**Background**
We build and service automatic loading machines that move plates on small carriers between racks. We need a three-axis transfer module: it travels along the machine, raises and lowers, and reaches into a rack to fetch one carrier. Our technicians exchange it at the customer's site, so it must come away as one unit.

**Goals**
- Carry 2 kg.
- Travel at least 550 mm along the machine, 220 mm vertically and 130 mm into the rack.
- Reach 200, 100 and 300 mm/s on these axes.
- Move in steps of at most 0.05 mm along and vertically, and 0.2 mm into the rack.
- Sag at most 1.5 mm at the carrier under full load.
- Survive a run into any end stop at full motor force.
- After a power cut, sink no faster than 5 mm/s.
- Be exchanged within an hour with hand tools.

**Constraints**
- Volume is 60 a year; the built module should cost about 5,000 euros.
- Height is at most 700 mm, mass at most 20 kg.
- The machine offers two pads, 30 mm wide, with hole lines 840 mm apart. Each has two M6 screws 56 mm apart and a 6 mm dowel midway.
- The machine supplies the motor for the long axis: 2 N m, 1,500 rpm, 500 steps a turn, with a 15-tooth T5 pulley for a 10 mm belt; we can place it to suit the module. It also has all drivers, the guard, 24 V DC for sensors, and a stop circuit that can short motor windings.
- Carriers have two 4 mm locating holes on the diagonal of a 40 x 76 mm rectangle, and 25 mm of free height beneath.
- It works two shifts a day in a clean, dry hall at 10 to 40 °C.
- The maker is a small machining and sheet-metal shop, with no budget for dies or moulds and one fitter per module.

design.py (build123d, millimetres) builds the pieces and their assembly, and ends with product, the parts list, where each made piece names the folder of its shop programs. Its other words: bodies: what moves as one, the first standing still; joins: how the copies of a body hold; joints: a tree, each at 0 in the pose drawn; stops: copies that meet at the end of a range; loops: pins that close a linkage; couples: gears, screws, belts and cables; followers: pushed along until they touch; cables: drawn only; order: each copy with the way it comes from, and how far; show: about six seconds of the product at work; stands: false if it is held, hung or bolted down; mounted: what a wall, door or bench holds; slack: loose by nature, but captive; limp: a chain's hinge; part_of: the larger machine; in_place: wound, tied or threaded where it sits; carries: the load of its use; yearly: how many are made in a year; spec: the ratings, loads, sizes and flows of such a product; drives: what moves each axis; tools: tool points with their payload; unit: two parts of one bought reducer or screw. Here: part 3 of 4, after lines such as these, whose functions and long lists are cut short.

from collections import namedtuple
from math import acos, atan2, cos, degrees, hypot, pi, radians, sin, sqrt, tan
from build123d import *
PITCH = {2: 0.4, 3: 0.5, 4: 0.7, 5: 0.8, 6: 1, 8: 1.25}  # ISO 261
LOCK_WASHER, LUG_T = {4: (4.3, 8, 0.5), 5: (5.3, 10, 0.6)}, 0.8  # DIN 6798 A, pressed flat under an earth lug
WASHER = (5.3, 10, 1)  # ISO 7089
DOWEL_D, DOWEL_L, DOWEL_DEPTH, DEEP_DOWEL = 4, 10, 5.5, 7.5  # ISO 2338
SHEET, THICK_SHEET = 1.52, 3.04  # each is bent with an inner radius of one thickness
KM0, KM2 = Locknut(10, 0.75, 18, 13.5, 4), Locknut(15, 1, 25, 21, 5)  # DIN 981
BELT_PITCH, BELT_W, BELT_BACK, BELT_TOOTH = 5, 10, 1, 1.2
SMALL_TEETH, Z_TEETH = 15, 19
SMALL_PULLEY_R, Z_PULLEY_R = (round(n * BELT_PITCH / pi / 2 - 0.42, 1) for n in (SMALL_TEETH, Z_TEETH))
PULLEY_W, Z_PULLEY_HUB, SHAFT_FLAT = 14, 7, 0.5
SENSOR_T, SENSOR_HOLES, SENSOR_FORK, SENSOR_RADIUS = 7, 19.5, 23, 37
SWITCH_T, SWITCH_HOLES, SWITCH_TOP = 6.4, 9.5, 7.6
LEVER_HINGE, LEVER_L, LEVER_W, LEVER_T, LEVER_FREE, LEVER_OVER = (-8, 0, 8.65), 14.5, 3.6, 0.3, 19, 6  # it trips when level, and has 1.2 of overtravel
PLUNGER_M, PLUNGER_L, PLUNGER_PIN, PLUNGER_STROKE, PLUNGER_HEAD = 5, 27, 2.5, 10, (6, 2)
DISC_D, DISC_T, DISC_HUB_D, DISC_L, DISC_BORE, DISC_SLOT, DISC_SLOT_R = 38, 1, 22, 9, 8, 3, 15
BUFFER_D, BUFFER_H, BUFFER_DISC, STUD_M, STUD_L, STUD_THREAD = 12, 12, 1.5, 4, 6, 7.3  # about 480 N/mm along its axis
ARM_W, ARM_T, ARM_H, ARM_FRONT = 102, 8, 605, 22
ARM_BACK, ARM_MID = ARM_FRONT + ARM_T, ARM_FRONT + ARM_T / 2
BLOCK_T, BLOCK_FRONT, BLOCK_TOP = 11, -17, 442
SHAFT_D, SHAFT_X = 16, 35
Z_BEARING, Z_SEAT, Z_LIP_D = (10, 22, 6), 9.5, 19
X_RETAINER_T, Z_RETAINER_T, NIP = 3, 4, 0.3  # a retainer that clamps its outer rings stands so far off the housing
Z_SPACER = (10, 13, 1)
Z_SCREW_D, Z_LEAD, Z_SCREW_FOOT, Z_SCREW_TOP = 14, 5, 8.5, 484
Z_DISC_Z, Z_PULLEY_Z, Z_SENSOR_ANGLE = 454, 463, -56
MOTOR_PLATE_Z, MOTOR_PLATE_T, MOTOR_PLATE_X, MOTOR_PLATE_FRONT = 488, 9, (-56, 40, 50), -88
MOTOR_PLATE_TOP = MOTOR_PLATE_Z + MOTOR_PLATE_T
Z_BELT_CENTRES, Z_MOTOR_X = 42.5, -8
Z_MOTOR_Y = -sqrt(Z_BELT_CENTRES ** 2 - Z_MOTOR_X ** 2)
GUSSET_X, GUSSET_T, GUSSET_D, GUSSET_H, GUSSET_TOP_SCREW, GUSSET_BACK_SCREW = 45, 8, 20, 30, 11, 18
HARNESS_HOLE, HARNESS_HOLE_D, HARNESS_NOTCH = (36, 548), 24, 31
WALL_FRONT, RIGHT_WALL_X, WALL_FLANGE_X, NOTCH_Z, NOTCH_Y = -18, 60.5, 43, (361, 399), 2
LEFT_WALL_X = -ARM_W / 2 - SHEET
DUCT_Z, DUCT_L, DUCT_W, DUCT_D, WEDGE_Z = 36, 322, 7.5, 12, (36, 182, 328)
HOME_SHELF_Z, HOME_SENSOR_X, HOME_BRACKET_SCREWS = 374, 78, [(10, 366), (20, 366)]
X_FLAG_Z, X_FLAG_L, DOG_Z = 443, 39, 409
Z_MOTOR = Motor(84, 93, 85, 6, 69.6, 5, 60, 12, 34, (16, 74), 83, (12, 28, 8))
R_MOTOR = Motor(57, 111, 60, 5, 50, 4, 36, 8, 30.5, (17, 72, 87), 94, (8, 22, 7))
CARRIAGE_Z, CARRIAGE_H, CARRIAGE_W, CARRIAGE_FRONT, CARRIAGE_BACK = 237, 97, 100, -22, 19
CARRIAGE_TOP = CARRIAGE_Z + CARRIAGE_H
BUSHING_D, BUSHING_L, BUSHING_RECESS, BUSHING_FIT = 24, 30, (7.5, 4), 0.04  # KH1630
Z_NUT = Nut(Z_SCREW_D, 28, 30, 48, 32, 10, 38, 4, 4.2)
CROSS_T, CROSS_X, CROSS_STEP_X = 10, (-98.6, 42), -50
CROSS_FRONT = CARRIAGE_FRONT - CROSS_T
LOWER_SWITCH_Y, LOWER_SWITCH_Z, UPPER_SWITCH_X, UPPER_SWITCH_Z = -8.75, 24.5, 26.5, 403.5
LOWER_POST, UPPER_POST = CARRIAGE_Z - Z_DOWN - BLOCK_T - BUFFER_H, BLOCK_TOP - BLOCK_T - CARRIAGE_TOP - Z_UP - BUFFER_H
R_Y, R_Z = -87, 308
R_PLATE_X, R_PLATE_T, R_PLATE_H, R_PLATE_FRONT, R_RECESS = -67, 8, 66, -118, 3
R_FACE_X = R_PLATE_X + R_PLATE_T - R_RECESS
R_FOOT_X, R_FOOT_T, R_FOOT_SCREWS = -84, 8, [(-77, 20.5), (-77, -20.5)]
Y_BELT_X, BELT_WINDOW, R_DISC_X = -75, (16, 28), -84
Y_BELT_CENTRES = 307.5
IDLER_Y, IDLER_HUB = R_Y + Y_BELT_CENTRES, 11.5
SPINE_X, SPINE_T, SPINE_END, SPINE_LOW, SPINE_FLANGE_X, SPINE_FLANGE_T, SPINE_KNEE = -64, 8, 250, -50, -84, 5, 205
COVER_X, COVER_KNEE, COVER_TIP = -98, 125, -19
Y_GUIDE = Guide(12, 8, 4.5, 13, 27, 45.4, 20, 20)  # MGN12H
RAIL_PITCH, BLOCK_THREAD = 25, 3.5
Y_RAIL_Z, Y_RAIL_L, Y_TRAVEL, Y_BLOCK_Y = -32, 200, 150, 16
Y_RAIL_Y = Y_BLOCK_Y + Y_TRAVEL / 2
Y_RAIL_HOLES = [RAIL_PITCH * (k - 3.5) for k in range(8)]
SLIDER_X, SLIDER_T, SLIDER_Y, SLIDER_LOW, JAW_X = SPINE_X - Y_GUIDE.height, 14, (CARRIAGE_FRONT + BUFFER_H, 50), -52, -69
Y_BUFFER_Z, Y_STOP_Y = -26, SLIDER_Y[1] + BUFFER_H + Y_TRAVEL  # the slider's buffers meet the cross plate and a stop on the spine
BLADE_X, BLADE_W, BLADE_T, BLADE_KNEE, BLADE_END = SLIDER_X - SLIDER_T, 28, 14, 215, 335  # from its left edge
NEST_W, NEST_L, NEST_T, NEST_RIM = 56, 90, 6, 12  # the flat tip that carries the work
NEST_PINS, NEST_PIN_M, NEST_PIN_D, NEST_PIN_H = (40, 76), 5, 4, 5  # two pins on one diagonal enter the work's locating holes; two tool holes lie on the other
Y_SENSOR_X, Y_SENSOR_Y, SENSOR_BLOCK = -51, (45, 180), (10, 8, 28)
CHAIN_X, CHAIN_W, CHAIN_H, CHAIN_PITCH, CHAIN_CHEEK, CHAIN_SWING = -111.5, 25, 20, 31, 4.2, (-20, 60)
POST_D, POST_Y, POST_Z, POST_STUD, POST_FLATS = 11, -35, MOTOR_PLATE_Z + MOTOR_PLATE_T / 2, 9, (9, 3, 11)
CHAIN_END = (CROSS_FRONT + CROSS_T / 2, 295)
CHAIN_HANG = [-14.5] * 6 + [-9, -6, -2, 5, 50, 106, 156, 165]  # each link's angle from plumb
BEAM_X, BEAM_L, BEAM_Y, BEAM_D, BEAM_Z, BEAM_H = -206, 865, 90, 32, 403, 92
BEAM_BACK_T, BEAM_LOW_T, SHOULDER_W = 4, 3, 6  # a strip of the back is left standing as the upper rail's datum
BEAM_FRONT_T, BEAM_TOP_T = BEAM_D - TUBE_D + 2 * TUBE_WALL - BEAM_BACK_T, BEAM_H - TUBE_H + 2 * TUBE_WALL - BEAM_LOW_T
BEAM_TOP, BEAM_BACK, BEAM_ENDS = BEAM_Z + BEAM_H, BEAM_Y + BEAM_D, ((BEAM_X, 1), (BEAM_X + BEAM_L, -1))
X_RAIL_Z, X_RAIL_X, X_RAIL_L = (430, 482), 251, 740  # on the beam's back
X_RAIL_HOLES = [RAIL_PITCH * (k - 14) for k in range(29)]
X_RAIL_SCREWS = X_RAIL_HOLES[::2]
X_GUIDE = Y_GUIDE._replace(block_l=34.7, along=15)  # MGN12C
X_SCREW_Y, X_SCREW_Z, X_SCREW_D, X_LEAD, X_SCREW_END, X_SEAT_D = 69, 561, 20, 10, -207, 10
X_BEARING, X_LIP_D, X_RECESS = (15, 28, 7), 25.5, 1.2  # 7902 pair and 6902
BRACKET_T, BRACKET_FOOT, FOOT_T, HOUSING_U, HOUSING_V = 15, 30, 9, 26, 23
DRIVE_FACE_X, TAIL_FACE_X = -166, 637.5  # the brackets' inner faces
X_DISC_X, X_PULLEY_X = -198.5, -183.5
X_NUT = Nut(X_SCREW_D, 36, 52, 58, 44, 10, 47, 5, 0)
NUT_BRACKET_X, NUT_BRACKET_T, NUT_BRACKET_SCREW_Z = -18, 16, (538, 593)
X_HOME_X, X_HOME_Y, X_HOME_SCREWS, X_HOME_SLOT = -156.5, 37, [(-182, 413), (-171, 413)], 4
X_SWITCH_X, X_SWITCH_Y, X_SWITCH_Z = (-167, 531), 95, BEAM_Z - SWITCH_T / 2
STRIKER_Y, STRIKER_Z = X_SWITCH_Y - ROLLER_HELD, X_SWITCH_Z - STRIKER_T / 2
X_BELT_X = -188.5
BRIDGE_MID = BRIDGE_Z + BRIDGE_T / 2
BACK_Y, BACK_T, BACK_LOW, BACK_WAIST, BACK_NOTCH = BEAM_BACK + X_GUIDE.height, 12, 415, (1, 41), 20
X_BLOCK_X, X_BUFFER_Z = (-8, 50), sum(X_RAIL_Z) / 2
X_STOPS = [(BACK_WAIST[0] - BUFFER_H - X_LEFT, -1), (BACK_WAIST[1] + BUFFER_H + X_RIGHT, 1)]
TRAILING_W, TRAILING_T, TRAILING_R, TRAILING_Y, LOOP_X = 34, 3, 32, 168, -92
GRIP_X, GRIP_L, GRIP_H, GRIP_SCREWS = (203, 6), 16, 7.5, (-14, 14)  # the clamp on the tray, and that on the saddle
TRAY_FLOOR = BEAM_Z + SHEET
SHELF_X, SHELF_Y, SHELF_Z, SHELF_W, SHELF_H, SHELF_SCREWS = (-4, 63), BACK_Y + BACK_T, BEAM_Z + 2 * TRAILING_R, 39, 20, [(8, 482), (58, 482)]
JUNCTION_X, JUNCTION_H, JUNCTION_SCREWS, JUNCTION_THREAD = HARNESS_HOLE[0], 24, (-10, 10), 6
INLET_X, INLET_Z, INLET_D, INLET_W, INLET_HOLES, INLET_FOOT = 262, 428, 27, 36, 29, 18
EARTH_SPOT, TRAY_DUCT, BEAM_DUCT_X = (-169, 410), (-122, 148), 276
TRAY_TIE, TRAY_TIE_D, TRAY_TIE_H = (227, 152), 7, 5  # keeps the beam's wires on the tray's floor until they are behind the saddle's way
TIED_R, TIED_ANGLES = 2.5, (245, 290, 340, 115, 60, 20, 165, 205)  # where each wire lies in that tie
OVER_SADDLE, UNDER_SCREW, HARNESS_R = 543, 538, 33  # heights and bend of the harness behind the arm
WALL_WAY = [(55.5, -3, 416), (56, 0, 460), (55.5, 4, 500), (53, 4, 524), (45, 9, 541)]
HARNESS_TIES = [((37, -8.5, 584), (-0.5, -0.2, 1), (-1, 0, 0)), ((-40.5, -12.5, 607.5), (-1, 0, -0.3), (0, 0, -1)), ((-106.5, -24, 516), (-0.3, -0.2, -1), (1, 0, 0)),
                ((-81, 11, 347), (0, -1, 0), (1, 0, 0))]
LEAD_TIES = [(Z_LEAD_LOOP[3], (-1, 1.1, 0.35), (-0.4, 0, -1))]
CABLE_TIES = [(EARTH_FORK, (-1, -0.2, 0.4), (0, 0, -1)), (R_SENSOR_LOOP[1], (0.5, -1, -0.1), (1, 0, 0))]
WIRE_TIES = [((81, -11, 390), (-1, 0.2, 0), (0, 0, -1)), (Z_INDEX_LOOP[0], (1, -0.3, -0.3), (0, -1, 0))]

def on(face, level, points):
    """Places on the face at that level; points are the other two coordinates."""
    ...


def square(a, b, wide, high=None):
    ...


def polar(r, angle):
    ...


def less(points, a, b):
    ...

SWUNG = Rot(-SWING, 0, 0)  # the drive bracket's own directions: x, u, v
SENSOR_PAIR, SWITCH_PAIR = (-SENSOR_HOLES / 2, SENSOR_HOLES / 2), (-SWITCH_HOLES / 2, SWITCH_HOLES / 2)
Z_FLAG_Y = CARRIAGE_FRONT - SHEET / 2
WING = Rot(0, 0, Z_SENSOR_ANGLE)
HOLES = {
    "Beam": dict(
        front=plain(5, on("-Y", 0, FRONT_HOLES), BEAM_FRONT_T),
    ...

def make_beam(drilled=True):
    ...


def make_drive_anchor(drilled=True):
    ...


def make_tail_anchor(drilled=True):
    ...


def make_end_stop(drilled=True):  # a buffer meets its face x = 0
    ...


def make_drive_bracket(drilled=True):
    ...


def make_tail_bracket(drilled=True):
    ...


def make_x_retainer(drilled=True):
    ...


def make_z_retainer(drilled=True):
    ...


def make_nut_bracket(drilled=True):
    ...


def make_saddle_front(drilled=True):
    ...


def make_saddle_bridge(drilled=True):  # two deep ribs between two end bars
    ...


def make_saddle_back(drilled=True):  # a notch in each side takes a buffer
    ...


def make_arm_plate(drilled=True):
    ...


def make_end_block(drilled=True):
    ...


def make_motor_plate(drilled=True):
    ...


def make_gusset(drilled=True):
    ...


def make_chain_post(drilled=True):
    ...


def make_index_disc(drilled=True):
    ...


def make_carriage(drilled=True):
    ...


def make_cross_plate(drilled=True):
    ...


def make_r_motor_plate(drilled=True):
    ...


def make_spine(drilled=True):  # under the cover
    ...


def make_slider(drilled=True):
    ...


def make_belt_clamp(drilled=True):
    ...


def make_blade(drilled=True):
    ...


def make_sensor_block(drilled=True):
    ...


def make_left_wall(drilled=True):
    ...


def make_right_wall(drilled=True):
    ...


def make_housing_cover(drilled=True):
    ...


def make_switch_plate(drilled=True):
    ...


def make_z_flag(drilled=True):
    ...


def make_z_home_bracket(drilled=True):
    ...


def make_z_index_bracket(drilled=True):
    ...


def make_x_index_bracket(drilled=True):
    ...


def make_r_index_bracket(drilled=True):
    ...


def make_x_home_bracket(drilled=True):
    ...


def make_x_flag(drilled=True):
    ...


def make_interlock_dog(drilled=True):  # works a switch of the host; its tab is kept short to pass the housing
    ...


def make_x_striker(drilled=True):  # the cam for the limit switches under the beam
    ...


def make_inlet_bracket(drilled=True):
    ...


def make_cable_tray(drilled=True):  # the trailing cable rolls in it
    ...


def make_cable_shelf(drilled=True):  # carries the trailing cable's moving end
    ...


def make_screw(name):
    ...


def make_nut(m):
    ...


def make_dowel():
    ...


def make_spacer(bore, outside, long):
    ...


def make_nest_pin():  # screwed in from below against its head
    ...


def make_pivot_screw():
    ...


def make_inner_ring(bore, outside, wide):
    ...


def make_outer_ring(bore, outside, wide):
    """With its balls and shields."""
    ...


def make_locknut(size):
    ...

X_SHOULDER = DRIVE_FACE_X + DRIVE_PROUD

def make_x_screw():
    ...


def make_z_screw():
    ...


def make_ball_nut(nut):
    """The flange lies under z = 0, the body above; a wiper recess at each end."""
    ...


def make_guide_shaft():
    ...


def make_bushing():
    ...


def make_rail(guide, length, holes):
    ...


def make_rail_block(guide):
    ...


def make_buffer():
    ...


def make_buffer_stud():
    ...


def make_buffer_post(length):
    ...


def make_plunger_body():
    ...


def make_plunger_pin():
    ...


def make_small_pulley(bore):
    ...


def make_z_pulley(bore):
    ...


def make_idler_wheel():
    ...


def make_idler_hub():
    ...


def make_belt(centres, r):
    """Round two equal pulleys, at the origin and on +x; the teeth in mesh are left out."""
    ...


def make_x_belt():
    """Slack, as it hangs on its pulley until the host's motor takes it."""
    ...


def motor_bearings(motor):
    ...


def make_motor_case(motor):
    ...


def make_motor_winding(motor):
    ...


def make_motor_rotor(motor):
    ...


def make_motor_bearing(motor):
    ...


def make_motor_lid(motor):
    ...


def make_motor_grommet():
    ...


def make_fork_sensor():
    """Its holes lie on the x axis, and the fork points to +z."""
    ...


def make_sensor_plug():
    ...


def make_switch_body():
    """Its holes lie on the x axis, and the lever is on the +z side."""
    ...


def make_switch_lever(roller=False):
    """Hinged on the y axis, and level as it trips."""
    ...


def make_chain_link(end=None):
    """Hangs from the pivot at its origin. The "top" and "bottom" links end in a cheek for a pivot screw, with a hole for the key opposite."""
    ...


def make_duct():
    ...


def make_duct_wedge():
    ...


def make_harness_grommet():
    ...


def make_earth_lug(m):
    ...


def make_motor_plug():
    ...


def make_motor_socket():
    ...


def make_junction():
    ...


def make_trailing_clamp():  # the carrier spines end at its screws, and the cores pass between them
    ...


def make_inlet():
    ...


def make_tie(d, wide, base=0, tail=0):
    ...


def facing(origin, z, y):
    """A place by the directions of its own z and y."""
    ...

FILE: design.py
def chain_pivots():
    """The chain hangs from its post; the last two links close it on the cross plate."""
    pivots = [(POST_Y, POST_Z)]
    for angle in CHAIN_HANG:
        pivots += less(pivots[-1:], *polar(CHAIN_PITCH, angle + 90))
    dy, dz = less([CHAIN_END], *pivots[-1])[0]
    angle = degrees(atan2(dz, dy) - acos(hypot(dy, dz) / 2 / CHAIN_PITCH))
    return pivots + less(pivots[-1:], *polar(-CHAIN_PITCH, angle)) + [CHAIN_END]


X, Y, Z = Vector(1, 0, 0), Vector(0, 1, 0), Vector(0, 0, 1)
RIGHT, LEFT, OVER = Rot(0, 90, 0), Rot(0, -90, 0), Rot(0, 180, 0)
X_LINE, R_LINE, HOUSING, UPPER = Pos(0, X_SCREW_Y, X_SCREW_Z), Pos(0, R_Y, R_Z), Pos(0, 0, R_Z), Pos(0, 0, BLOCK_TOP) * OVER
Z_MOTOR_AT, R_MOTOR_AT = Pos(Z_MOTOR_X, Z_MOTOR_Y, MOTOR_PLATE_TOP), Pos(R_FACE_X, R_Y, R_Z) * RIGHT
PIVOTS = chain_pivots()
LINK_ANGLES = [(degrees(atan2(b[0] - a[0], a[1] - b[1])) + 90) % 360 - 90 for a, b in zip(PIVOTS, PIVOTS[1:])]
LINKS = [Pos(CHAIN_X, *p) * Rot(angle, 0, 0) for p, angle in zip(PIVOTS, LINK_ANGLES)]
SENSORS = [X_LINE * SWUNG * facing((X_DISC_X, -SENSOR_RADIUS, 0), Y, Z),  # 1: X index
           *[facing((X_HOME_X - THICK_SHEET - SENSOR_T * k, X_HOME_Y, X_FLAG_Z + SHEET / 2), -Y, -X) for k in (0.5, 1.5)],  # 2, 3: X slow-down and home
           WING * facing((SENSOR_RADIUS, 0, Z_DISC_Z), -X, Y),  # 4: Z index
           *[facing((HOME_SENSOR_X, Z_FLAG_Y, z), -X, Z) for z in (HOME_SHELF_Z - SENSOR_T / 2, HOME_SHELF_Z + SHEET + SENSOR_T / 2)],  # 5, 6: Z slow-down and home
           facing((R_DISC_X, R_Y, R_Z - SENSOR_RADIUS), Z, -Y),  # 7: R index
           *[facing((Y_SENSOR_X, y, R_Z), -X, -Y) for y in Y_SENSOR_Y]]  # 8, 9: blade in, blade out
SWITCHES = [*[facing((x, X_SWITCH_Y, X_SWITCH_Z), -Y, Z * s) for x, s in zip(X_SWITCH_X, (1, -1))],  # 1, 2: X left and right
            facing((-ARM_W / 2 + SWITCH_T / 2, LOWER_SWITCH_Y, LOWER_SWITCH_Z), Z, X),  # 3: Z down
            facing((UPPER_SWITCH_X, ARM_FRONT - SHEET - SWITCH_T / 2, UPPER_SWITCH_Z), -Z, Y)]  # 4: Z up
LEVERS = [at * Pos(LEVER_HINGE) * Rot(0, -LEVER_FREE, 0) for at in SWITCHES]
Z_PAIR = [UPPER * Pos(0, 0, BLOCK_T - Z_SEAT + k * Z_BEARING[2]) for k in (1, 0)]
Z_FOOT = [Pos(0, 0, Z_SCREW_FOOT - Z_BEARING[2])]
X_PAIR = [Pos(X_SHOULDER - k * X_BEARING[2]) * X_LINE * LEFT for k in (0, 1)]
X_TAIL = [Pos(TAIL_FACE_X) * X_LINE * RIGHT]
Z_MOTOR_HOLES, R_MOTOR_HOLES = ([at * Pos(*p, motor.flange_t) for p in square(0, 0, motor.holes)] for at, motor in ((Z_MOTOR_AT, Z_MOTOR), (R_MOTOR_AT, R_MOTOR)))
Z_MOTOR_NUTS = [at * Pos(0, 0, -Z_MOTOR.flange_t - MOTOR_PLATE_T) * OVER for at in Z_MOTOR_HOLES]
R_MOTOR_NUTS = [at * Pos(0, 0, R_RECESS - R_PLATE_T - R_MOTOR.flange_t) * OVER for at in R_MOTOR_HOLES]
BEAM_EARTH = facing((EARTH_SPOT[0], BEAM_BACK, EARTH_SPOT[1]), Y, -Z)
R_EARTH = facing((R_FOOT_SCREWS[0][0], CROSS_FRONT - R_FOOT_T, R_Z + R_FOOT_SCREWS[0][1]), -Y, -X)
IDLER, PLUG = [Pos(Y_BELT_X, IDLER_Y, R_Z) * LEFT], [facing((-77, -25, 556), (1, 0.5, 4), -Y)]
AT = {
    "Beam": [Pos(0, BEAM_Y, BEAM_Z)],
    "Drive anchor": [Pos(BEAM_X, BEAM_Y, BEAM_Z)],
    "Tail anchor": [Pos(BEAM_X + BEAM_L, BEAM_Y, BEAM_Z)],
    "End stop": [*[facing((x, BEAM_BACK, X_BUFFER_Z), Y, -Z * s) for x, s in X_STOPS], facing((SPINE_X, Y_STOP_Y, R_Z + Y_BUFFER_Z), -X, -Z)],
    "X rail": [Pos(X_RAIL_X, BEAM_BACK, z) * Rot(-90, 0, 0) for z in X_RAIL_Z],
    "X block": [Pos(x, BEAM_BACK, z) * Rot(-90, 0, 0) for x in X_BLOCK_X for z in X_RAIL_Z],
    "Drive bracket": [Pos(DRIVE_FACE_X) * X_LINE],
    "Tail bracket": [Pos(TAIL_FACE_X) * X_LINE],
    "X retainer": [Pos(DRIVE_FACE_X + NIP) * X_LINE * SWUNG * RIGHT, Pos(TAIL_FACE_X) * X_LINE * LEFT],
    "X ball screw": [Pos(X_SHOULDER) * X_LINE * RIGHT],
    "X ball nut": [Pos(NUT_BRACKET_X + NUT_BRACKET_T / 2) * X_LINE * LEFT],
    "X fixed bearing inner": X_PAIR, "X fixed bearing outer": X_PAIR, "X tail bearing inner": X_TAIL, "X tail bearing outer": X_TAIL,
    "X locknut": [Pos(X_SHOULDER - 2 * X_BEARING[2]) * X_LINE * LEFT],
    "X pulley": [Pos(X_PULLEY_X) * X_LINE * LEFT],
    "X belt": [Pos(X_BELT_X) * X_LINE],
    "Index disc": [Pos(X_DISC_X + DISC_T / 2) * X_LINE * LEFT, Pos(0, 0, Z_DISC_Z + DISC_T / 2) * OVER, Pos(R_DISC_X + DISC_T / 2) * R_LINE * LEFT],
    "X index bracket": [Pos(DRIVE_FACE_X) * X_LINE * SWUNG],
    "X home bracket": [Pos(X_HOME_X, BEAM_Y, BEAM_Z)],
    "Inlet bracket": [Pos(INLET_X, TRAILING_Y, TRAY_FLOOR)],
    "Inlet": [Pos(INLET_X, TRAILING_Y, INLET_Z) * LEFT],
    "Beam earth lug": [BEAM_EARTH * Pos(0, 0, LOCK_WASHER[4][2])],
    "Cable tray": [Pos(0, BEAM_BACK, BEAM_Z)],
    "Cable shelf": [Pos(0, SHELF_Y, SHELF_Z)],
    "Trailing clamp": [Pos(x, TRAILING_Y, z + SHEET) for x, z in zip(GRIP_X, (BEAM_Z, SHELF_Z))],
    "Saddle back": [Pos(0, BACK_Y, BRIDGE_MID)],
    "Saddle bridge": [Pos(0, BACK_Y, BRIDGE_MID)],
    "Saddle front": [Pos(0, ARM_BACK, BRIDGE_MID)],
    "X striker": [Pos(0, ARM_BACK, STRIKER_Z)],
    "Junction": [Pos(JUNCTION_X, TRAILING_Y, SHELF_Z + SHEET)],
    "Nut bracket": [Pos(NUT_BRACKET_X) * X_LINE],
    "Arm plate": [Pos(0, ARM_FRONT, 0)],
    "End block": [Pos(), UPPER],
    "Z retainer": [Pos(0, 0, BLOCK_T), UPPER * Pos(0, 0, BLOCK_T + NIP)],
    "Z bearing inner": Z_PAIR, "Z bearing outer": Z_PAIR, "Z foot bearing inner": Z_FOOT, "Z foot bearing outer": Z_FOOT,
    "Z ball screw": [Pos(0, 0, Z_SCREW_FOOT)],
    "Z ball nut": [Pos(0, 0, CARRIAGE_Z)],
    "Z spacer": [Pos(0, 0, BLOCK_TOP - BLOCK_T + Z_SEAT)],
    "Z locknut": [Pos(0, 0, BLOCK_TOP - BLOCK_T + Z_SEAT + Z_SPACER[2])],
    "Guide shaft": [Pos(s * SHAFT_X) for s in (-1, 1)],
    "Motor plate": [Pos(0, 0, MOTOR_PLATE_Z)],
    "Gusset": [Pos(s * GUSSET_X, ARM_FRONT, MOTOR_PLATE_Z) for s in (-1, 1)],
    "Z motor": [Z_MOTOR_AT], "Z motor winding": [Z_MOTOR_AT], "Z motor lid": [Z_MOTOR_AT], "Z rotor": [Z_MOTOR_AT],
    "R motor": [R_MOTOR_AT], "R motor winding": [R_MOTOR_AT], "R motor lid": [R_MOTOR_AT], "R rotor": [R_MOTOR_AT],
    "Z motor bearing": [Z_MOTOR_AT * Pos(0, 0, z) for z in motor_bearings(Z_MOTOR)],
    "R motor bearing": [R_MOTOR_AT * Pos(0, 0, z) for z in motor_bearings(R_MOTOR)],
    "Lead grommet": [at * Pos(0, 1.5 - motor.d / 2, motor.outlet) * Rot(90, 0, 0) for at, motor in ((Z_MOTOR_AT, Z_MOTOR), (R_MOTOR_AT, R_MOTOR))],
    "Z screw pulley": [Pos(0, 0, Z_PULLEY_Z)],
    "Z motor pulley": [Pos(Z_MOTOR_X, Z_MOTOR_Y, Z_PULLEY_Z)],
    "Z belt": [Pos(0, 0, Z_PULLEY_Z + Z_PULLEY_HUB + PULLEY_W / 2) * Rot(0, 0, degrees(atan2(Z_MOTOR_Y, Z_MOTOR_X)))],
    "Left wall": [Pos(LEFT_WALL_X)],
    "Right wall": [Pos(RIGHT_WALL_X)],
    "Wire duct": [Pos(RIGHT_WALL_X, 0, DUCT_Z), facing((*TRAY_DUCT, TRAY_FLOOR), X, Y), facing((BEAM_DUCT_X, BEAM_BACK, BEAM_Z), X, -Z)],
    "Duct wedge": [Pos(RIGHT_WALL_X, 0, z) for z in WEDGE_Z],
    "Switch plate": [Pos(UPPER_SWITCH_X, ARM_FRONT, UPPER_SWITCH_Z)],
    "Z home bracket": [Pos(RIGHT_WALL_X + SHEET, 0, HOME_SHELF_Z)],
    "Z index bracket": [Pos(0, 0, Z_DISC_Z)],
    "X flag": [Pos(LEFT_WALL_X, 0, X_FLAG_Z)],
    "Interlock dog": [Pos(LEFT_WALL_X, 0, DOG_Z)],

    "Harness grommet": [Pos(HARNESS_HOLE[0], ARM_FRONT, HARNESS_HOLE[1]) * Rot(-90, 0, 0)],
    "Chain post": [Pos(MOTOR_PLATE_X[0], POST_Y, POST_Z) * LEFT * Rot(0, 0, 90)],
    "Chain top link": LINKS[:1], "Chain link": LINKS[1:-1], "Chain bottom link": LINKS[-1:],
    "Chain pivot screw": [Pos(CROSS_X[0], *p) * LEFT for p in (PIVOTS[0], PIVOTS[-1])],
    "Carriage": [Pos(0, 0, CARRIAGE_Z)],
    "Ball bushing": [Pos(s * SHAFT_X, 0, z) for z in (CARRIAGE_Z + BUSHING_RECESS[0], CARRIAGE_TOP - BUSHING_RECESS[1] - BUSHING_L) for s in (-1, 1)],
    "Z flag": [Pos(0, CARRIAGE_FRONT, CARRIAGE_Z)],
    "Cross plate": [Pos(0, CROSS_FRONT, CARRIAGE_Z)],
    "R motor plate": [Pos(R_PLATE_X) * R_LINE],
    "R index bracket": [Pos(R_PLATE_X) * R_LINE],
    "R pulley": [Pos(Y_BELT_X + PULLEY_W / 2) * R_LINE * LEFT],
    "Y belt": [Pos(Y_BELT_X) * R_LINE * Plane.YZ.location],
    "Idler wheel": IDLER, "Idler hub": IDLER,
    "Spine": [Pos(SPINE_X) * HOUSING],
    "Housing cover": [Pos(COVER_X) * HOUSING],
    "Y rail": [facing((SPINE_X, Y_RAIL_Y, R_Z + Y_RAIL_Z), -X, Z)],
    "Y block": [facing((SPINE_X, Y_BLOCK_Y, R_Z + Y_RAIL_Z), -X, Z)],
    "Slider": [Pos(SLIDER_X) * HOUSING],
    "Belt clamp": [Pos(SLIDER_X) * HOUSING],
    "Blade": [Pos(BLADE_X, 0, R_Z + SLIDER_LOW)],
    "Sensor block": [Pos(Y_SENSOR_X, y + SENSOR_T / 2, R_Z) for y in Y_SENSOR_Y],
    "Fork sensor": SENSORS, "Sensor plug": SENSORS[3:],
    "X limit switch": SWITCHES[:2], "X switch lever": LEVERS[:2], "Limit switch": SWITCHES[2:], "Switch lever": LEVERS[2:],
    "Motor plug": PLUG, "Motor socket": PLUG,
    "Z earth lug": [Z_MOTOR_HOLES[1] * Pos(0, 0, LOCK_WASHER[5][2]) * Rot(0, 0, 180)],
    "R earth lug": [R_EARTH * Pos(0, 0, LOCK_WASHER[4][2])],
    # A serrated washer lies under each lug, and further ones bond each motor to its plate. They bite through the motors' paint; on anodised pieces their seats are masked.
    "Earth washer": [BEAM_EARTH, R_EARTH, R_MOTOR_HOLES[3], R_MOTOR_NUTS[3]],
    "Z earth washer": [Z_MOTOR_HOLES[1], Z_MOTOR_NUTS[1]],
    "Wall tie": [Pos(*WALL_WAY[0]) * Rot(0, 0, 180)],
    "Tray tie": [facing((*TRAY_TIE, TRAY_FLOOR + TRAY_TIE_H), X, -Y)],
    "Motor tie": [R_MOTOR_AT * Pos(0, 0, 78) * Rot(0, 0, 195)],
    **{name: [facing(spot, way, -Vector(side)) for spot, way, side in ties]
       for name, ties in (("Harness tie", HARNESS_TIES), ("Lead tie", LEAD_TIES), ("Cable tie", CABLE_TIES), ("Wire tie", WIRE_TIES))},
}


def mouths(piece, pattern, above=0):
    """The places of a hole pattern on all copies of a piece, so far above its face."""
    return [at * p * Pos(0, 0, above) for at in AT[piece] for p in HOLES[piece][pattern].places]


def seats(piece, pattern):
    return mouths(piece, pattern, -HOLES[piece][pattern].sink)


def behind(piece, pattern):
    """Places for nuts at the far ends of a pattern's holes."""
    return [p * OVER for p in mouths(piece, pattern, -HOLES[piece][pattern].depth)]


def set_screws(piece, z, shaft, length):
    return [at * on("-Y", SHAFT_FLAT - shaft / 2 - length, [(0, z)])[0] for at in AT[piece]]


def sensor_screws(*numbers):
    return [SENSORS[n - 1] * p for n in numbers for p in on("+Y", SENSOR_T / 2, [(x, 0) for x in SENSOR_PAIR])]


def lifted(places, k, m, lug=LUG_T):
    """Screw or nut k stands on a serrated washer, with a lug of that thickness between."""
    return [p * Pos(0, 0, (lug + LOCK_WASHER[m][2]) * (i == k)) for i, p in enumerate(places)]


AT["Lower buffer post"], AT["Upper buffer post"] = mouths("End block", "buffers")[:2], mouths("End block", "buffers")[2:]
AT["Buffer"] = AT["Buffer stud"] = (mouths("Saddle back", "buffers") + mouths("End block", "buffers", LOWER_POST)[:2] + mouths("End block", "buffers", UPPER_POST)[2:]
                                    + mouths("Slider", "buffers"))
AT["Plunger"] = AT["Plunger pin"] = mouths("Carriage", "lower_plunger") + mouths("Carriage", "upper_plunger")
AT["Bracket washer"] = mouths("Beam", "feet", FOOT_T)
AT["Nest pin"] = mouths("Blade", "pins")
# The earth screws have serrated washers; every other screw, stud, set screw, nut and locknut goes in with medium threadlocker.
FASTENERS = {
    "Anchor screw": ("ISO10642 M4x12", seats("Beam", "anchors")),
    "X rail screw": ("ISO4762 M3x8", [at * Pos(x, 0, X_GUIDE.h - X_GUIDE.cbore) for at in AT["X rail"] for x in X_RAIL_SCREWS]),
    "X block screw": ("ISO4762 M3x12", seats("Saddle back", "blocks")),
    "Stop screw": ("ISO4762 M4x25", seats("End stop", "screws")),
    "Stop dowel": ("ISO2338 4x10", mouths("Beam", "stop_dowels", -BEAM_BACK_T) + mouths("Spine", "stop_dowel", -DOWEL_L / 2)),
    "Bracket screw": ("ISO4762 M5x25", mouths("Beam", "feet", FOOT_T + WASHER[2])),
    "Bracket dowel": ("ISO2338 4x10", mouths("Beam", "dowels", -BEAM_TOP_T)),
    "Leg screw": ("ISO4762 M6x25", behind("Drive anchor", "leg")),
    "X retainer screw": ("ISO10642 M3x8", seats("X retainer", "screws")),
    "X nut screw": ("ISO4762 M5x20", mouths("Nut bracket", "nut", X_NUT.flange_t)),
    "Saddle screw": ("ISO4762 M5x16", seats("Saddle front", "bridge") + seats("Saddle back", "bridge")),
    "Saddle dowel": ("ISO2338 4x10", mouths("Saddle bridge", "front_dowels", -DOWEL_L / 2) + mouths("Saddle bridge", "back_dowels", -DOWEL_L / 2)),
    "Striker screw": ("ISO7045 M3x8", seats("X striker", "screws")),
    "Shelf screw": ("ISO7045 M3x8", seats("Cable shelf", "saddle")),
    "Junction screw": ("ISO7045 M3x6", behind("Cable shelf", "junction")),
    "Trailing clamp screw": ("ISO7045 M3x12", mouths("Cable tray", "clamp", GRIP_H) + mouths("Cable shelf", "clamp", GRIP_H)),
    "Trailing clamp nut": ("ISO4032 M3", behind("Cable tray", "clamp") + behind("Cable shelf", "clamp")),
    "Inlet bracket screw": ("ISO7045 M3x6", seats("Inlet bracket", "tray")),
    "Inlet bracket nut": ("ISO4032 M3", behind("Cable tray", "inlet")),
    "Inlet screw": ("ISO7045 M3x8", mouths("Inlet bracket", "flange", 3)),
    "Inlet nut": ("ISO4032 M3", behind("Inlet bracket", "flange")),
    "Earth screw": ("ISO7045 M4x6", lifted(mouths("Beam", "earth"), 0, 4)),
    "Tray screw": ("ISO7045 M3x6", seats("Cable tray", "screws")),
    "X switch screw": ("ISO7045 M2x10", mouths("Beam", "switches", SWITCH_T)),
    "X home screw": ("ISO7045 M3x8", seats("X home bracket", "beam")),
    "X home sensor screw": ("ISO7045 M3x18", sensor_screws(3)),
    "X index screw": ("ISO7045 M3x6", seats("X index bracket", "seat")),
    "Arm screw": ("ISO7046 M8x20", seats("Arm plate", "saddle")),
    "End block screw": ("ISO10642 M4x16", seats("Arm plate", "blocks")),
    "End block dowel": ("ISO2338 4x10", mouths("Arm plate", "dowels", -DOWEL_L / 2)),
    "Shaft set screw": ("ISO4026 M4x6", mouths("End block", "set_screws", SHAFT_X + SHAFT_D / 2 + 6 - ARM_W / 2)),
    "Z retainer screw": ("ISO10642 M3x10", seats("Z retainer", "screws")),
    "Motor plate screw": ("ISO10642 M4x16", seats("Arm plate", "motor")),
    "Gusset screw": ("ISO4762 M4x16", seats("Motor plate", "gussets")),
    "Z motor screw": ("ISO7045 M5x25", lifted(Z_MOTOR_HOLES, 1, Z_MOTOR.m)),
    "Z motor nut": ("ISO4032 M5", lifted(Z_MOTOR_NUTS, 1, Z_MOTOR.m, 0)),
    "Pulley set screw": ("ISO4026 M4x5", set_screws("X pulley", PULLEY_W / 2, X_SEAT_D, 5) + set_screws("Z screw pulley", Z_PULLEY_HUB / 2, DISC_BORE, 5)
                         + set_screws("Z motor pulley", Z_PULLEY_HUB / 2, Z_MOTOR.shaft, 5) + set_screws("R pulley", PULLEY_W / 2, R_MOTOR.shaft, 5)),
    "Disc set screw": ("ISO4026 M3x6", set_screws("Index disc", (DISC_L + DISC_T) / 2, DISC_BORE, 6)),
    "Left wall screw": ("ISO7045 M3x6", seats("Left wall", "arm")),
    "Right wall screw": ("ISO7045 M3x6", seats("Right wall", "arm")),
    "Dog screw": ("ISO7045 M3x8", seats("Interlock dog", "screws")),
    "X flag screw": ("ISO7045 M3x6", seats("X flag", "screws")),
    "Lower switch screw": ("ISO7045 M2x10", [p * OVER for p in mouths("Left wall", "switch", -SHEET - SWITCH_T)]),
    "Lower switch nut": ("ISO4032 M2", mouths("Left wall", "switch")),
    "Upper switch screw": ("ISO7045 M2x10", mouths("Switch plate", "switch", SWITCH_T)),
    "Upper switch nut": ("ISO4032 M2", behind("Switch plate", "switch")),
    "Switch plate screw": ("ISO7045 M3x8", seats("Switch plate", "arm")),
    "Z home screw": ("ISO7045 M3x6", seats("Z home bracket", "wall")),
    "Z home nut": ("ISO4032 M3", behind("Right wall", "home")),
    "Z home sensor screw": ("ISO7045 M3x20", sensor_screws(6)),
    "Z home sensor nut": ("ISO4032 M3", [p * OVER for p in mouths("Z home bracket", "sensors", -SHEET - SENSOR_T)]),
    "Z index screw": ("ISO7045 M3x5", seats("Z index bracket", "block")),
    "Index sensor screw": ("ISO7045 M3x10", sensor_screws(1, 4, 7)),
    "Z nut screw": ("ISO4762 M4x12", mouths("Carriage", "nut", Z_NUT.flange_t - Z_NUT.sink)),
    "Z flag screw": ("ISO7045 M3x6", seats("Z flag", "screws")),
    "Cross plate screw": ("ISO4762 M4x12", seats("Cross plate", "carriage")),
    "Cross plate dowel": ("ISO2338 4x10", mouths("Carriage", "dowels", -DOWEL_L / 2)),
    "Spine screw": ("ISO4762 M4x16", seats("Cross plate", "spine")),
    "R plate screw": ("ISO7045 M4x16", lifted(mouths("Cross plate", "feet", R_FOOT_T), 0, 4)),
    "R motor screw": ("ISO7045 M4x16", lifted(R_MOTOR_HOLES, 3, R_MOTOR.m, 0)),
    "R motor nut": ("ISO4032 M4", lifted(R_MOTOR_NUTS, 3, R_MOTOR.m, 0)),
    "R index screw": ("ISO7045 M3x8", seats("R index bracket", "cross")),
    "Y rail screw": ("ISO4762 M3x10", [AT["Y rail"][0] * Pos(x, 0, Y_GUIDE.h - Y_GUIDE.cbore) for x in Y_RAIL_HOLES]),
    "Slider screw": ("ISO4762 M3x10", seats("Slider", "block")),
    "Belt clamp screw": ("ISO4762 M3x20", seats("Belt clamp", "screws")),
    "Blade screw": ("ISO4762 M4x16", seats("Blade", "slider")),
    "Idler screw": ("ISO4762 M5x30", [IDLER[0] * Pos(0, 0, IDLER_HUB)]),
    "Sensor block screw": ("ISO7045 M3x16", seats("Sensor block", "spine")),
    "Y sensor screw": ("ISO7045 M3x12", sensor_screws(8, 9)),
    "Cover screw": ("ISO7045 M3x6", seats("Housing cover", "screws")),
}
AT.update({name: places for name, (_, places) in FASTENERS.items()})


def placed(name, piece):
    return [at * piece for at in AT[name]]


def fasteners(name):
    size = FASTENERS[name][0]
    return placed(name, make_dowel() if "2338" in size else make_nut(int(size[-1])) if "4032" in size else make_screw(size))


if __name__ == "__main__":
    assembly = Compound(children=[
        *placed("Beam", make_beam()),  # Beam
        *placed("Drive anchor", make_drive_anchor()),  # Drive anchor
        *placed("Tail anchor", make_tail_anchor()),  # Tail anchor
        *placed("End stop", make_end_stop()),  # End stop
        *placed("X rail", make_rail(X_GUIDE, X_RAIL_L, X_RAIL_HOLES)),  # X rail
        *placed("X block", make_rail_block(X_GUIDE)),  # X block
        *placed("Drive bracket", make_drive_bracket()),  # Drive bracket
        *placed("Tail bracket", make_tail_bracket()),  # Tail bracket
        *placed("X retainer", make_x_retainer()),  # X retainer
        *placed("X ball screw", make_x_screw()),  # X ball screw
        *placed("X ball nut", make_ball_nut(X_NUT)),  # X ball nut
        *placed("X fixed bearing inner", make_inner_ring(*X_BEARING)),  # X fixed bearing inner
        *placed("X fixed bearing outer", make_outer_ring(*X_BEARING)),  # X fixed bearing outer
        *placed("X tail bearing inner", make_inner_ring(*X_BEARING)),  # X tail bearing inner
        *placed("X tail bearing outer", make_outer_ring(*X_BEARING)),  # X tail bearing outer
        *placed("X locknut", make_locknut(KM2)),  # X locknut
        *placed("X pulley", make_small_pulley(X_SEAT_D)),  # X pulley
        *placed("X belt", make_x_belt()),  # X belt
        *placed("Index disc", make_index_disc()),  # Index disc
        *placed("X index bracket", make_x_index_bracket()),  # X index bracket
        *placed("X home bracket", make_x_home_bracket()),  # X home bracket
        *placed("Inlet bracket", make_inlet_bracket()),  # Inlet bracket
        *placed("Inlet", make_inlet()),  # Inlet
        *placed("Beam earth lug", make_earth_lug(4)),  # Beam earth lug
        *placed("Cable tray", make_cable_tray()),  # Cable tray
        *placed("Cable shelf", make_cable_shelf()),  # Cable shelf
        *placed("Trailing clamp", make_trailing_clamp()),  # Trailing clamp
        *placed("Saddle back", make_saddle_back()),  # Saddle back
        *placed("Saddle bridge", make_saddle_bridge()),  # Saddle bridge
        *placed("Saddle front", make_saddle_front()),  # Saddle front
        *placed("X striker", make_x_striker()),  # X striker
        *placed("Junction", make_junction()),  # Junction
        *placed("Nut bracket", make_nut_bracket()),  # Nut bracket
        *placed("Arm plate", make_arm_plate()),  # Arm plate
        *placed("End block", make_end_block()),  # End block
        *placed("Z retainer", make_z_retainer()),  # Z retainer
        *placed("Z bearing inner", make_inner_ring(*Z_BEARING)),  # Z bearing inner
        *placed("Z bearing outer", make_outer_ring(*Z_BEARING)),  # Z bearing outer
        *placed("Z foot bearing inner", make_inner_ring(*Z_BEARING)),  # Z foot bearing inner
        *placed("Z foot bearing outer", make_outer_ring(*Z_BEARING)),  # Z foot bearing outer
        *placed("Z ball screw", make_z_screw()),  # Z ball screw
        *placed("Z ball nut", make_ball_nut(Z_NUT)),  # Z ball nut
        *placed("Z spacer", make_spacer(*Z_SPACER)),  # Z spacer
        *placed("Z locknut", make_locknut(KM0)),  # Z locknut
        *placed("Guide shaft", make_guide_shaft()),  # Guide shaft
        *placed("Motor plate", make_motor_plate()),  # Motor plate
        *placed("Gusset", make_gusset()),  # Gusset
        *placed("Z motor", make_motor_case(Z_MOTOR)),  # Z motor
        *placed("Z motor winding", make_motor_winding(Z_MOTOR)),  # Z motor winding
        *placed("Z motor lid", make_motor_lid(Z_MOTOR)),  # Z motor lid
        *placed("Z rotor", make_motor_rotor(Z_MOTOR)),  # Z rotor
        *placed("R motor", make_motor_case(R_MOTOR)),  # R motor
        *placed("R motor winding", make_motor_winding(R_MOTOR)),  # R motor winding
        *placed("R motor lid", make_motor_lid(R_MOTOR)),  # R motor lid
        *placed("R rotor", make_motor_rotor(R_MOTOR)),  # R rotor
        *placed("Z motor bearing", make_motor_bearing(Z_MOTOR)),  # Z motor bearing
        *placed("R motor bearing", make_motor_bearing(R_MOTOR)),  # R motor bearing
        *placed("Lead grommet", make_motor_grommet()),  # Lead grommet
        *placed("Z screw pulley", make_z_pulley(DISC_BORE)),  # Z screw pulley
        *placed("Z motor pulley", make_z_pulley(Z_MOTOR.shaft)),  # Z motor pulley
        *placed("Z belt", make_belt(Z_BELT_CENTRES, Z_PULLEY_R)),  # Z belt
        *placed("Left wall", make_left_wall()),  # Left wall
        *placed("Right wall", make_right_wall()),  # Right wall
        *placed("Wire duct", make_duct()),  # Wire duct
        *placed("Duct wedge", make_duct_wedge()),  # Duct wedge
        *placed("Switch plate", make_switch_plate()),  # Switch plate
        *placed("Z home bracket", make_z_home_bracket()),  # Z home bracket
        *placed("Z index bracket", make_z_index_bracket()),  # Z index bracket
        *placed("X flag", make_x_flag()),  # X flag
        *placed("Interlock dog", make_interlock_dog()),  # Interlock dog
        *placed("Harness grommet", make_harness_grommet()),  # Harness grommet
        *placed("Chain post", make_chain_post()),  # Chain post
        *placed("Chain top link", make_chain_link("top")),  # Chain top link
        *placed("Chain link", make_chain_link()),  # Chain link
        *placed("Chain bottom link", make_chain_link("bottom")),  # Chain bottom link
        *placed("Chain pivot screw", make_pivot_screw()),  # Chain pivot screw
        *placed("Carriage", make_carriage()),  # Carriage
        *placed("Ball bushing", make_bushing()),  # Ball bushing
        *placed("Z flag", make_z_flag()),  # Z flag
        *placed("Cross plate", make_cross_plate()),  # Cross plate
        *placed("R motor plate", make_r_motor_plate()),  # R motor plate
        *placed("R index bracket", make_r_index_bracket()),  # R index bracket
        *placed("R pulley", make_small_pulley(R_MOTOR.shaft)),  # R pulley
        *placed("Y belt", make_belt(Y_BELT_CENTRES, SMALL_PULLEY_R)),  # Y belt
        *placed("Idler wheel", make_idler_wheel()),  # Idler wheel
        *placed("Idler hub", make_idler_hub()),  # Idler hub
        *placed("Spine", make_spine()),  # Spine
        *placed("Housing cover", make_housing_cover()),  # Housing cover
        *placed("Y rail", make_rail(Y_GUIDE, Y_RAIL_L, Y_RAIL_HOLES)),  # Y rail
        *placed("Y block", make_rail_block(Y_GUIDE)),  # Y block
        *placed("Slider", make_slider()),  # Slider
        *placed("Belt clamp", make_belt_clamp()),  # Belt clamp
        *placed("Blade", make_blade()),  # Blade
        *placed("Nest pin", make_nest_pin()),  # Nest pin
        *placed("Sensor block", make_sensor_block()),  # Sensor block
        *placed("Fork sensor", make_fork_sensor()),  # Fork sensor
        *placed("Sensor plug", make_sensor_plug()),  # Sensor plug
        *placed("Limit switch", make_switch_body()),  # Limit switch
        *placed("Switch lever", make_switch_lever()),  # Switch lever
        *placed("X limit switch", make_switch_body()),  # X limit switch
        *placed("X switch lever", make_switch_lever(roller=True)),  # X switch lever
        *placed("Plunger", make_plunger_body()),  # Plunger
        *placed("Plunger pin", make_plunger_pin()),  # Plunger pin
        *placed("Motor plug", make_motor_plug()),  # Motor plug
        *placed("Motor socket", make_motor_socket()),  # Motor socket
        *placed("Z earth lug", make_earth_lug(Z_MOTOR.m)),  # Z earth lug
        *placed("R earth lug", make_earth_lug(4)),  # R earth lug
        *placed("Wall tie", make_tie(4, 2.5, RIGHT_WALL_X - WALL_WAY[0][0])),  # Wall tie
        *placed("Tray tie", make_tie(TRAY_TIE_D, 2.5, TRAY_TIE_H)),  # Tray tie
        *placed("Motor tie", make_tie(R_MOTOR.d, 4.5)),  # Motor tie
        *placed("Harness tie", make_tie(17, 4.5)),  # Harness tie
        *placed("Lead tie", make_tie(5.5, 2.5, tail=14)),  # Lead tie
        *placed("Cable tie", make_tie(5.5, 2.5)),  # Cable tie
        *placed("Wire tie", make_tie(4, 2.5)),  # Wire tie
        *placed("Buffer", make_buffer()),  # Buffer
        *placed("Buffer stud", make_buffer_stud()),  # Buffer stud
        *placed("Lower buffer post", make_buffer_post(LOWER_POST)),  # Lower buffer post
        *placed("Upper buffer post", make_buffer_post(UPPER_POST)),  # Upper buffer post
        *placed("Bracket washer", make_spacer(*WASHER)),  # Bracket washer
        *placed("Earth washer", make_spacer(*LOCK_WASHER[4])),  # Earth washer
        *placed("Z earth washer", make_spacer(*LOCK_WASHER[5])),  # Z earth washer
        *fasteners("X rail screw"),  # X rail screw
        *fasteners("X block screw"),  # X block screw
        *fasteners("Anchor screw"),  # Anchor screw
        *fasteners("Stop screw"),  # Stop screw
        *fasteners("Stop dowel"),  # Stop dowel
        *fasteners("Bracket screw"),  # Bracket screw
        *fasteners("Bracket dowel"),  # Bracket dowel
        *fasteners("Leg screw"),  # Leg screw
        *fasteners("X retainer screw"),  # X retainer screw
        *fasteners("X nut screw"),  # X nut screw
        *fasteners("Saddle screw"),  # Saddle screw
        *fasteners("Saddle dowel"),  # Saddle dowel
        *fasteners("Striker screw"),  # Striker screw
        *fasteners("Junction screw"),  # Junction screw
        *fasteners("Shelf screw"),  # Shelf screw
        *fasteners("Trailing clamp screw"),  # Trailing clamp screw
        *fasteners("Trailing clamp nut"),  # Trailing clamp nut
        *fasteners("Inlet bracket screw"),  # Inlet bracket screw
        *fasteners("Inlet bracket nut"),  # Inlet bracket nut
        *fasteners("Inlet screw"),  # Inlet screw
        *fasteners("Inlet nut"),  # Inlet nut
        *fasteners("Earth screw"),  # Earth screw
        *fasteners("Tray screw"),  # Tray screw
        *fasteners("X switch screw"),  # X switch screw
        *fasteners("X home screw"),  # X home screw
        *fasteners("X home sensor screw"),  # X home sensor screw
        *fasteners("X index screw"),  # X index screw
        *fasteners("Arm screw"),  # Arm screw
        *fasteners("End block screw"),  # End block screw
        *fasteners("End block dowel"),  # End block dowel
        *fasteners("Shaft set screw"),  # Shaft set screw
        *fasteners("Z retainer screw"),  # Z retainer screw
        *fasteners("Motor plate screw"),  # Motor plate screw
        *fasteners("Gusset screw"),  # Gusset screw
        *fasteners("Z motor screw"),  # Z motor screw
        *fasteners("Z motor nut"),  # Z motor nut
        *fasteners("Pulley set screw"),  # Pulley set screw
        *fasteners("Disc set screw"),  # Disc set screw
        *fasteners("Left wall screw"),  # Left wall screw
        *fasteners("Right wall screw"),  # Right wall screw
        *fasteners("Dog screw"),  # Dog screw
        *fasteners("X flag screw"),  # X flag screw
        *fasteners("Lower switch screw"),  # Lower switch screw
        *fasteners("Lower switch nut"),  # Lower switch nut
        *fasteners("Upper switch screw"),  # Upper switch screw
        *fasteners("Upper switch nut"),  # Upper switch nut
        *fasteners("Switch plate screw"),  # Switch plate screw
        *fasteners("Z home screw"),  # Z home screw
        *fasteners("Z home nut"),  # Z home nut
        *fasteners("Z home sensor screw"),  # Z home sensor screw
        *fasteners("Z home sensor nut"),  # Z home sensor nut
        *fasteners("Z index screw"),  # Z index screw
        *fasteners("Index sensor screw"),  # Index sensor screw
        *fasteners("Z nut screw"),  # Z nut screw
        *fasteners("Z flag screw"),  # Z flag screw
        *fasteners("Cross plate screw"),  # Cross plate screw
        *fasteners("Cross plate dowel"),  # Cross plate dowel
        *fasteners("Spine screw"),  # Spine screw
        *fasteners("R plate screw"),  # R plate screw
        *fasteners("R motor screw"),  # R motor screw
        *fasteners("R motor nut"),  # R motor nut
        *fasteners("R index screw"),  # R index screw
        *fasteners("Y rail screw"),  # Y rail screw
        *fasteners("Slider screw"),  # Slider screw
        *fasteners("Belt clamp screw"),  # Belt clamp screw
        *fasteners("Blade screw"),  # Blade screw
        *fasteners("Idler screw"),  # Idler screw
        *fasteners("Sensor block screw"),  # Sensor block screw
        *fasteners("Y sensor screw"),  # Y sensor screw
        *fasteners("Cover screw"),  # Cover screw
    ])


# ---- The product
def made(name, material, finish):
    threads = [{"male": False, "d": h.size, "pitch": PITCH[h.size], "from": p.position, "to": (p * Pos(0, 0, -h.depth)).position}
               for h in HOLES[name].values() if h.kind == "tapped" for p in h.places]
    stud = [thread(True, 5, PITCH[5], (0, 0, -2), (0, 0, -POST_STUD))] * (name == "Chain post")
    return {"folder": name.lower().replace(" ", "_"), "material": material, "finish": finish, "threads": threads + stud}


def bought(name, material, finish, grams, **more):
    return {"bought": name, "material": material, "finish": finish, "grams": grams, **more}


def thread(male, d, pitch, start, end):
    return {"male": male, "d": d, "pitch": pitch, "from": start, "to": end}


def block_threads(guide):
    return [thread(False, 3, PITCH[3], (*p, guide.height), (*p, guide.height - BLOCK_THREAD)) for p in square(0, 0, guide.along, guide.across)]


def pulley(teeth, bore, z, finish, grams):
    return bought(f"timing pulley T5, {teeth} teeth, bore {bore}", "aluminium 6061-T6", finish, grams, threads=[thread(False, 4, PITCH[4], (0, -10.3, z), (0, -bore / 2, z))])


def copies(*names):
    """All copies of each piece; a name with its number stands for that copy."""
    return [c for name in names for c in ([f"{name}-{k + 1}" for k in range(len(AT[name]))] if name in AT else [name])]


def some(name, *numbers):
    return [f"{name}-{n}" for n in numbers]


def put(way, travel, *names):
    return [{"put": copies(*names), "from": way, "travel": travel}]


def along_axis(*names, travel=30):
    """Steps that bring screws, pins, nuts and the like along their own axes."""
    steps = {}
    for copy in copies(*names):
        name, number = copy.rsplit("-", 1)
        steps.setdefault(tuple(round(v, 6) for v in AT[name][int(number) - 1].z_axis.direction), []).append(copy)
    return [{"put": group, "from": way, "travel": travel} for way, group in steps.items()]


def group(name, way, travel, steps):
    return [{"group": name, "steps": steps}, *put(way, travel, "@" + name)]


def unit(*parts):
    """A step that brings the parts of one bought unit along its axis."""
    name, number = parts[0].rsplit("-", 1)
    return put(AT[name][int(number) - 1].z_axis.direction, 35, *parts)


def buffers(*numbers):
    return [step for n in numbers for step in unit(f"Buffer-{n}", f"Buffer stud-{n}")]


def plugs(*sensors):
    return [step for n in sensors for step in put(-SENSORS[n - 1].z_axis.direction, 10, f"Sensor plug-{n - 3}")]


def run(body, *points, start=None, end=None):
    """Points of a cable on one body, each heading from the one before to the one after."""
    spots = [Vector(p) for p in points]
    ways = [(spots[min(k + 1, len(spots) - 1)] - spots[max(k - 1, 0)]) for k in range(len(spots))]
    ways[0], ways[-1] = Vector(start or ways[0]), Vector(end or ways[-1])
    return [[body, spot, way.normalized()] for spot, way in zip(spots, ways)]


def cable(d, finish, *runs):
    return {"d": d, "finish": finish, "through": [point for part in runs for point in part]}


def shifted(points, by):
    return [Vector(p) + Vector(by) for p in points]


def terminal(body, at, *points):
    """A run that leaves a terminal against its z axis."""
    return run(body, at.position, *points, start=-at.z_axis.direction)


def sensor_lead(body, n, *points, pin=0):
    return terminal(body, SENSORS[n - 1] * Pos(2.54 * pin, 0, -16 if n > 3 else -13), *points)


def switch_lead(body, n, pin, *points):
    return terminal(body, SWITCHES[n - 1] * Pos(8 * pin, 0, -6.4), *points)


def lug_lead(body, lug, *points):
    return terminal(body, AT[lug][0] * Pos(17, 0, 2.8) * LEFT, *points)


def bare_leads(body, start, end, spread=1.5):
    """A motor's five leads, from its grommet or plug to where their wrap begins."""
    plane = Plane(start, z_dir=end - start)
    return [cable(1.6, colour, run(body, *(plane.from_local_coords((*polar(r, 72 * k), z)) for r, z in ((spread, 0), (1.4, (end - start).length))))) for k, colour in enumerate(LEADS)]


def backwards(points):
    return [[body, spot, -way] for body, spot, way in points[::-1]]


def from_junction(dx, dz):
    """Over the saddle, under the X screw and through the arm plate, so far from the middle of the hole."""
    x, z, y = HARNESS_HOLE[0] + dx, HARNESS_HOLE[1] + dz, TRAILING_Y + dz
    rising = [(y, SHELF_Z + SHEET + JUNCTION_H), (y, OVER_SADDLE - HARNESS_R)]
    level = [(TRAILING_Y - HARNESS_R, OVER_SADDLE + dz), (X_SCREW_Y, UNDER_SCREW + dz), (ARM_BACK, z), (ARM_FRONT - 1, z)]
    return [["arm", Vector(x, *p), way] for points, way in ((rising, Z), (level, -Y)) for p in points]


def through_chain(dx, dy):
    return [[body, (at * Pos(dx, dy, -CHAIN_PITCH / 2)).position, -at.z_axis.direction] for body, at in zip(LINK_BODIES, LINKS)]


def to_inlet(dy, dz):
    return [["frame", Vector(INLET_X - 12, TRAILING_Y + dy, INLET_Z + dz), X]]


def in_duct(n, a, b):
    """Through wire duct n, so far from the middle of its hollow."""
    return [["frame", (AT["Wire duct"][n - 1] * Pos(a - 3.6, b - 4.5, z)).position, X] for z in (0, DUCT_L)]


def in_tray_tie(k):
    """Place k in the tie on the tray's floor."""
    return [["frame", AT["Tray tie"][0].position + Vector(0, *polar(TIED_R, TIED_ANGLES[k])), X]]


def along_tray(k):
    """Place k in the bundle that follows the tray's duct to the inlet."""
    a, b = 1.4 - 2.6 * (k // 3), 2.2 * (k % 3 - 1)
    return in_duct(2, a, b) + in_tray_tie(k) + to_inlet(b - 7.5, -4 - a)


def trailing(layer):
    """The outer (1) or inner (-1) layer of the trailing cable, from the inlet through both clamps to the junction."""
    r, middle = TRAILING_R + layer * TRAILING_T / 2, TRAY_FLOOR + TRAILING_T + TRAILING_R
    way = [("frame", GRIP_X[0] + GRIP_L / 2, -r, -X), ("frame", LOOP_X, -r, -X), ("frame", LOOP_X - r, 0, Z), ("frame", LOOP_X, r, X), ("arm", GRIP_X[1], r, X),
           ("arm", JUNCTION_X - 16, r, X)]
    return backwards(to_inlet(0, -layer * TRAILING_T)) + [[body, Vector(x, TRAILING_Y, middle + z), heading] for body, x, z, heading in way]


def up_the_wall(k, first=0):
    """Place k in the bundle that follows the right wall to the junction."""
    a, b = WIRE_D * (k % 3 - 1), WIRE_D * (k // 3 - 2)
    return run("arm", *shifted(WALL_WAY[first:], (a, b, 0))) + backwards(from_junction(4.5 + a, -4.5 - b))


ALUMINIUM, SILVER, IVORY, BLACK, WRAP = "aluminium 6061-T6", "aluminium", "#e9e5d8 paint", "#17161a paint", "#c3c6d6 plastic"

X_SET, Z_SET = "rolled ball screw 20 x 10 with lightly preloaded flange nut, ends machined", "rolled ball screw 14 x 5 with flange nut, ends machined"
X_GUIDES, Y_GUIDES = "linear guide MGN12C, rail 740", "linear guide MGN12H, rail 200"
Z_STEPPER, R_STEPPER = "five-phase stepper motor Vexta UPH599H-A, 2.8 A, 2.1 N m", "five-phase stepper motor Vexta, 60 mm frame, 1.4 A, 0.8 N m"
CHAIN, SWITCH, IDLER_UNIT = "cable carrier chain 25 x 20, pitch 31", "lever microswitch Omron SS-5GL, 30 V 4 A", "idler pulley T5, 15 teeth, on ball bearings"
CONNECTOR, ROLLER_SWITCH = "connector pair Molex Mini-Fit Jr., 6 poles, 8 A", "roller lever microswitch Omron SS-5GL2, 30 V 4 A"
BUFFER, PLUNGER = "urethane stop buffer 12 x 12, 90 Shore A, on a disc with M4 stud", "spring plunger M5 x 27 with flat head, stroke 10, 1.5 to 3 N"
X_PAIRED, Z_PAIRED = (f"angular contact ball bearing {size}, matched and preloaded in pairs" for size in ("7902, 15 x 28 x 7", "7900, 10 x 22 x 6"))
STUD = thread(True, STUD_M, PITCH[STUD_M], (0, 0, 0), (0, 0, -STUD_L))
# Each limit switch: its joint, the body that it stands on, its lever and what works it
LIMITS = list(zip(("X left switch", "X right switch", "Z down switch", "Z up switch"), ("frame", "frame", "arm", "arm"), copies("X switch lever", "Switch lever"),
                  copies("X striker", "X striker", "Plunger pin")))
PLUNGERS = ("lower plunger", "upper plunger")
LINK_COPIES = copies("Chain top link", "Chain link", "Chain bottom link")
LINK_BODIES = [f"link {k + 1}" for k in range(len(LINKS))]
LINK_RANGES = [[-30, 30]] + [[limit - b + a for limit in CHAIN_SWING] for a, b in zip(LINK_ANGLES, LINK_ANGLES[1:])]
Y_FEED = SMALL_TEETH * BELT_PITCH
WIRE_D = 1.4
SHEATH, GREEN, PURPLE = "black rubber", "#138a5a plastic", "#6a3596 plastic"
SENSOR_CORES = {-1: "#2f8fe0 plastic", 0: "black plastic", 1: "#2f8fe0 plastic"}
PHASES = {-2: "#d8372c plastic", -1: "#e8812a plastic", 0: "#1f8a4c plastic", 1: "#e6c62e plastic", 2: "#2a62d0 plastic"}
LEADS = ["#e9c9a0 plastic", "#2a62d0 plastic", "black plastic", "#e8648c plastic", "#e8812a plastic"]
Z_OUTLET, R_OUTLET = ((at * Pos(0, 0, 4.5)).position for at in AT["Lead grommet"])
Z_BARE, R_BARE = Vector(-4, -8, -5), Vector(0, -3, -5)  # from each outlet to the wrap
PLUG_FOOT, PLUG_WRAP = ((PLUG[0] * Pos(0, 0, z)).position for z in (-16, -27))

product = {
    "name": "Three-axis ball-screw transfer module",
    "yearly": 60,
    "part_of": "automatic loading machine, which holds the beam and has the X motor, the drivers, the stop circuit and the guard",
    "stands": False,
    "mounted": ["Beam-1"],
    "pieces": {
        **{name: made(name, ALUMINIUM, SILVER) for name in (
            "Beam", "Drive anchor", "Tail anchor", "End stop", "Drive bracket", "Tail bracket", "X retainer", "Z retainer", "Nut bracket", "Saddle front", "Saddle bridge",
            "Saddle back", "Arm plate", "End block", "Motor plate", "Gusset", "Carriage", "Cross plate", "R motor plate", "Spine", "Slider", "Belt clamp", "Sensor block")},
        **{name: made(name, ALUMINIUM, "black anodised") for name in ("Index disc", "Blade")},
        **{name: made(name, "aluminium 5052-H32", SILVER) for name in ("Left wall", "Right wall", "Housing cover", "Cable tray", "Cable shelf", "X striker")},
        **{name: made(name, "steel DC01", IVORY) for name in (
            "Switch plate", "Z flag", "Z home bracket", "Z index bracket", "X index bracket", "R index bracket", "X home bracket", "X flag", "Interlock dog",
            "Inlet bracket")},
        "Chain post": made("Chain post", "stainless steel 303", "stainless steel"),
        "X ball screw": bought(X_SET, "steel", "steel", 1700, threads=[thread(True, KM2.m, KM2.pitch, (0, 0, 1 - 2 * X_BEARING[2]), (0, 0, X_PULLEY_X - X_SHOULDER))]),
        "X ball nut": bought(X_SET, "steel", "blackened steel", 390),
        "Z ball screw": bought(Z_SET, "steel", "stainless steel", 460, threads=[thread(True, KM0.m, KM0.pitch, (0, 0, BLOCK_TOP - BLOCK_T + Z_SEAT - 1 - Z_SCREW_FOOT), (0, 0, Z_DISC_Z + DISC_T / 2 - DISC_L - Z_SCREW_FOOT))]),
        "Z ball nut": bought(Z_SET, "steel", "blackened steel", 180),
        "X locknut": bought("bearing locknut KM2, M15x1", "steel", "blackened steel", 10, threads=[thread(False, KM2.m, KM2.pitch, (0, 0, 0), (0, 0, KM2.high))]),
        "Z locknut": bought("bearing locknut KM0, M10x0.75", "steel", "blackened steel", 4, threads=[thread(False, KM0.m, KM0.pitch, (0, 0, 0), (0, 0, KM0.high))]),
        "Z spacer": bought("ground spacer ring 10 x 13 x 1", "steel", "steel", 0.4),
        "X fixed bearing inner": bought(X_PAIRED, "steel", "steel", 5), "X fixed bearing outer": bought(X_PAIRED, "steel", "steel", 11),
        "Z bearing inner": bought(Z_PAIRED, "steel", "steel", 3), "Z bearing outer": bought(Z_PAIRED, "steel", "steel", 6),
        "X tail bearing inner": {"bought": "BEARING 6902"}, "X tail bearing outer": {"bought": "BEARING 6902"},
        "Z foot bearing inner": {"bought": "BEARING 6900"}, "Z foot bearing outer": {"bought": "BEARING 6900"},
        "X rail": bought(X_GUIDES, "steel", "steel", 481), "X block": bought(X_GUIDES, "steel", "steel", 34, threads=block_threads(X_GUIDE)),
        "Y rail": bought(Y_GUIDES, "steel", "steel", 130), "Y block": bought(Y_GUIDES, "steel", "steel", 54, threads=block_threads(Y_GUIDE)),
        "Guide shaft": bought("hardened and ground linear shaft 16 g6 x 442", "hardened shaft steel", "chrome", 694),
        "Ball bushing": bought("linear ball bushing KH1630-PP, 16 x 24 x 30", "steel", "blackened steel", 28),
        "Buffer": bought(BUFFER, "TPU", "black rubber", 1.4), "Buffer stud": bought(BUFFER, "steel", "zinc steel", 1.8, threads=[STUD]),
        **{name: bought(f"hexagon spacer M4 x {long}, 8 across flats, male and female", "steel", "zinc steel", grams,
                        threads=[STUD, thread(False, STUD_M, PITCH[STUD_M], (0, 0, long), (0, 0, long - STUD_THREAD))])
           for name, long, grams in (("Lower buffer post", LOWER_POST, 3.8), ("Upper buffer post", UPPER_POST, 13))},
        "Plunger": bought(PLUNGER, "steel", "blackened steel", 2.5, threads=[thread(True, PLUNGER_M, PITCH[PLUNGER_M], (0, 0, 0), (0, 0, -PLUNGER_L))]),
        "Plunger pin": bought(PLUNGER, "steel", "steel", 1),
        "Nest pin": bought("locating screw M5 with a tapered pin 4 x 5", "stainless steel 303", "stainless steel", 3, threads=[thread(True, NEST_PIN_M, PITCH[NEST_PIN_M], (0, 0, 0), (0, 0, 0.5 - NEST_T))]),
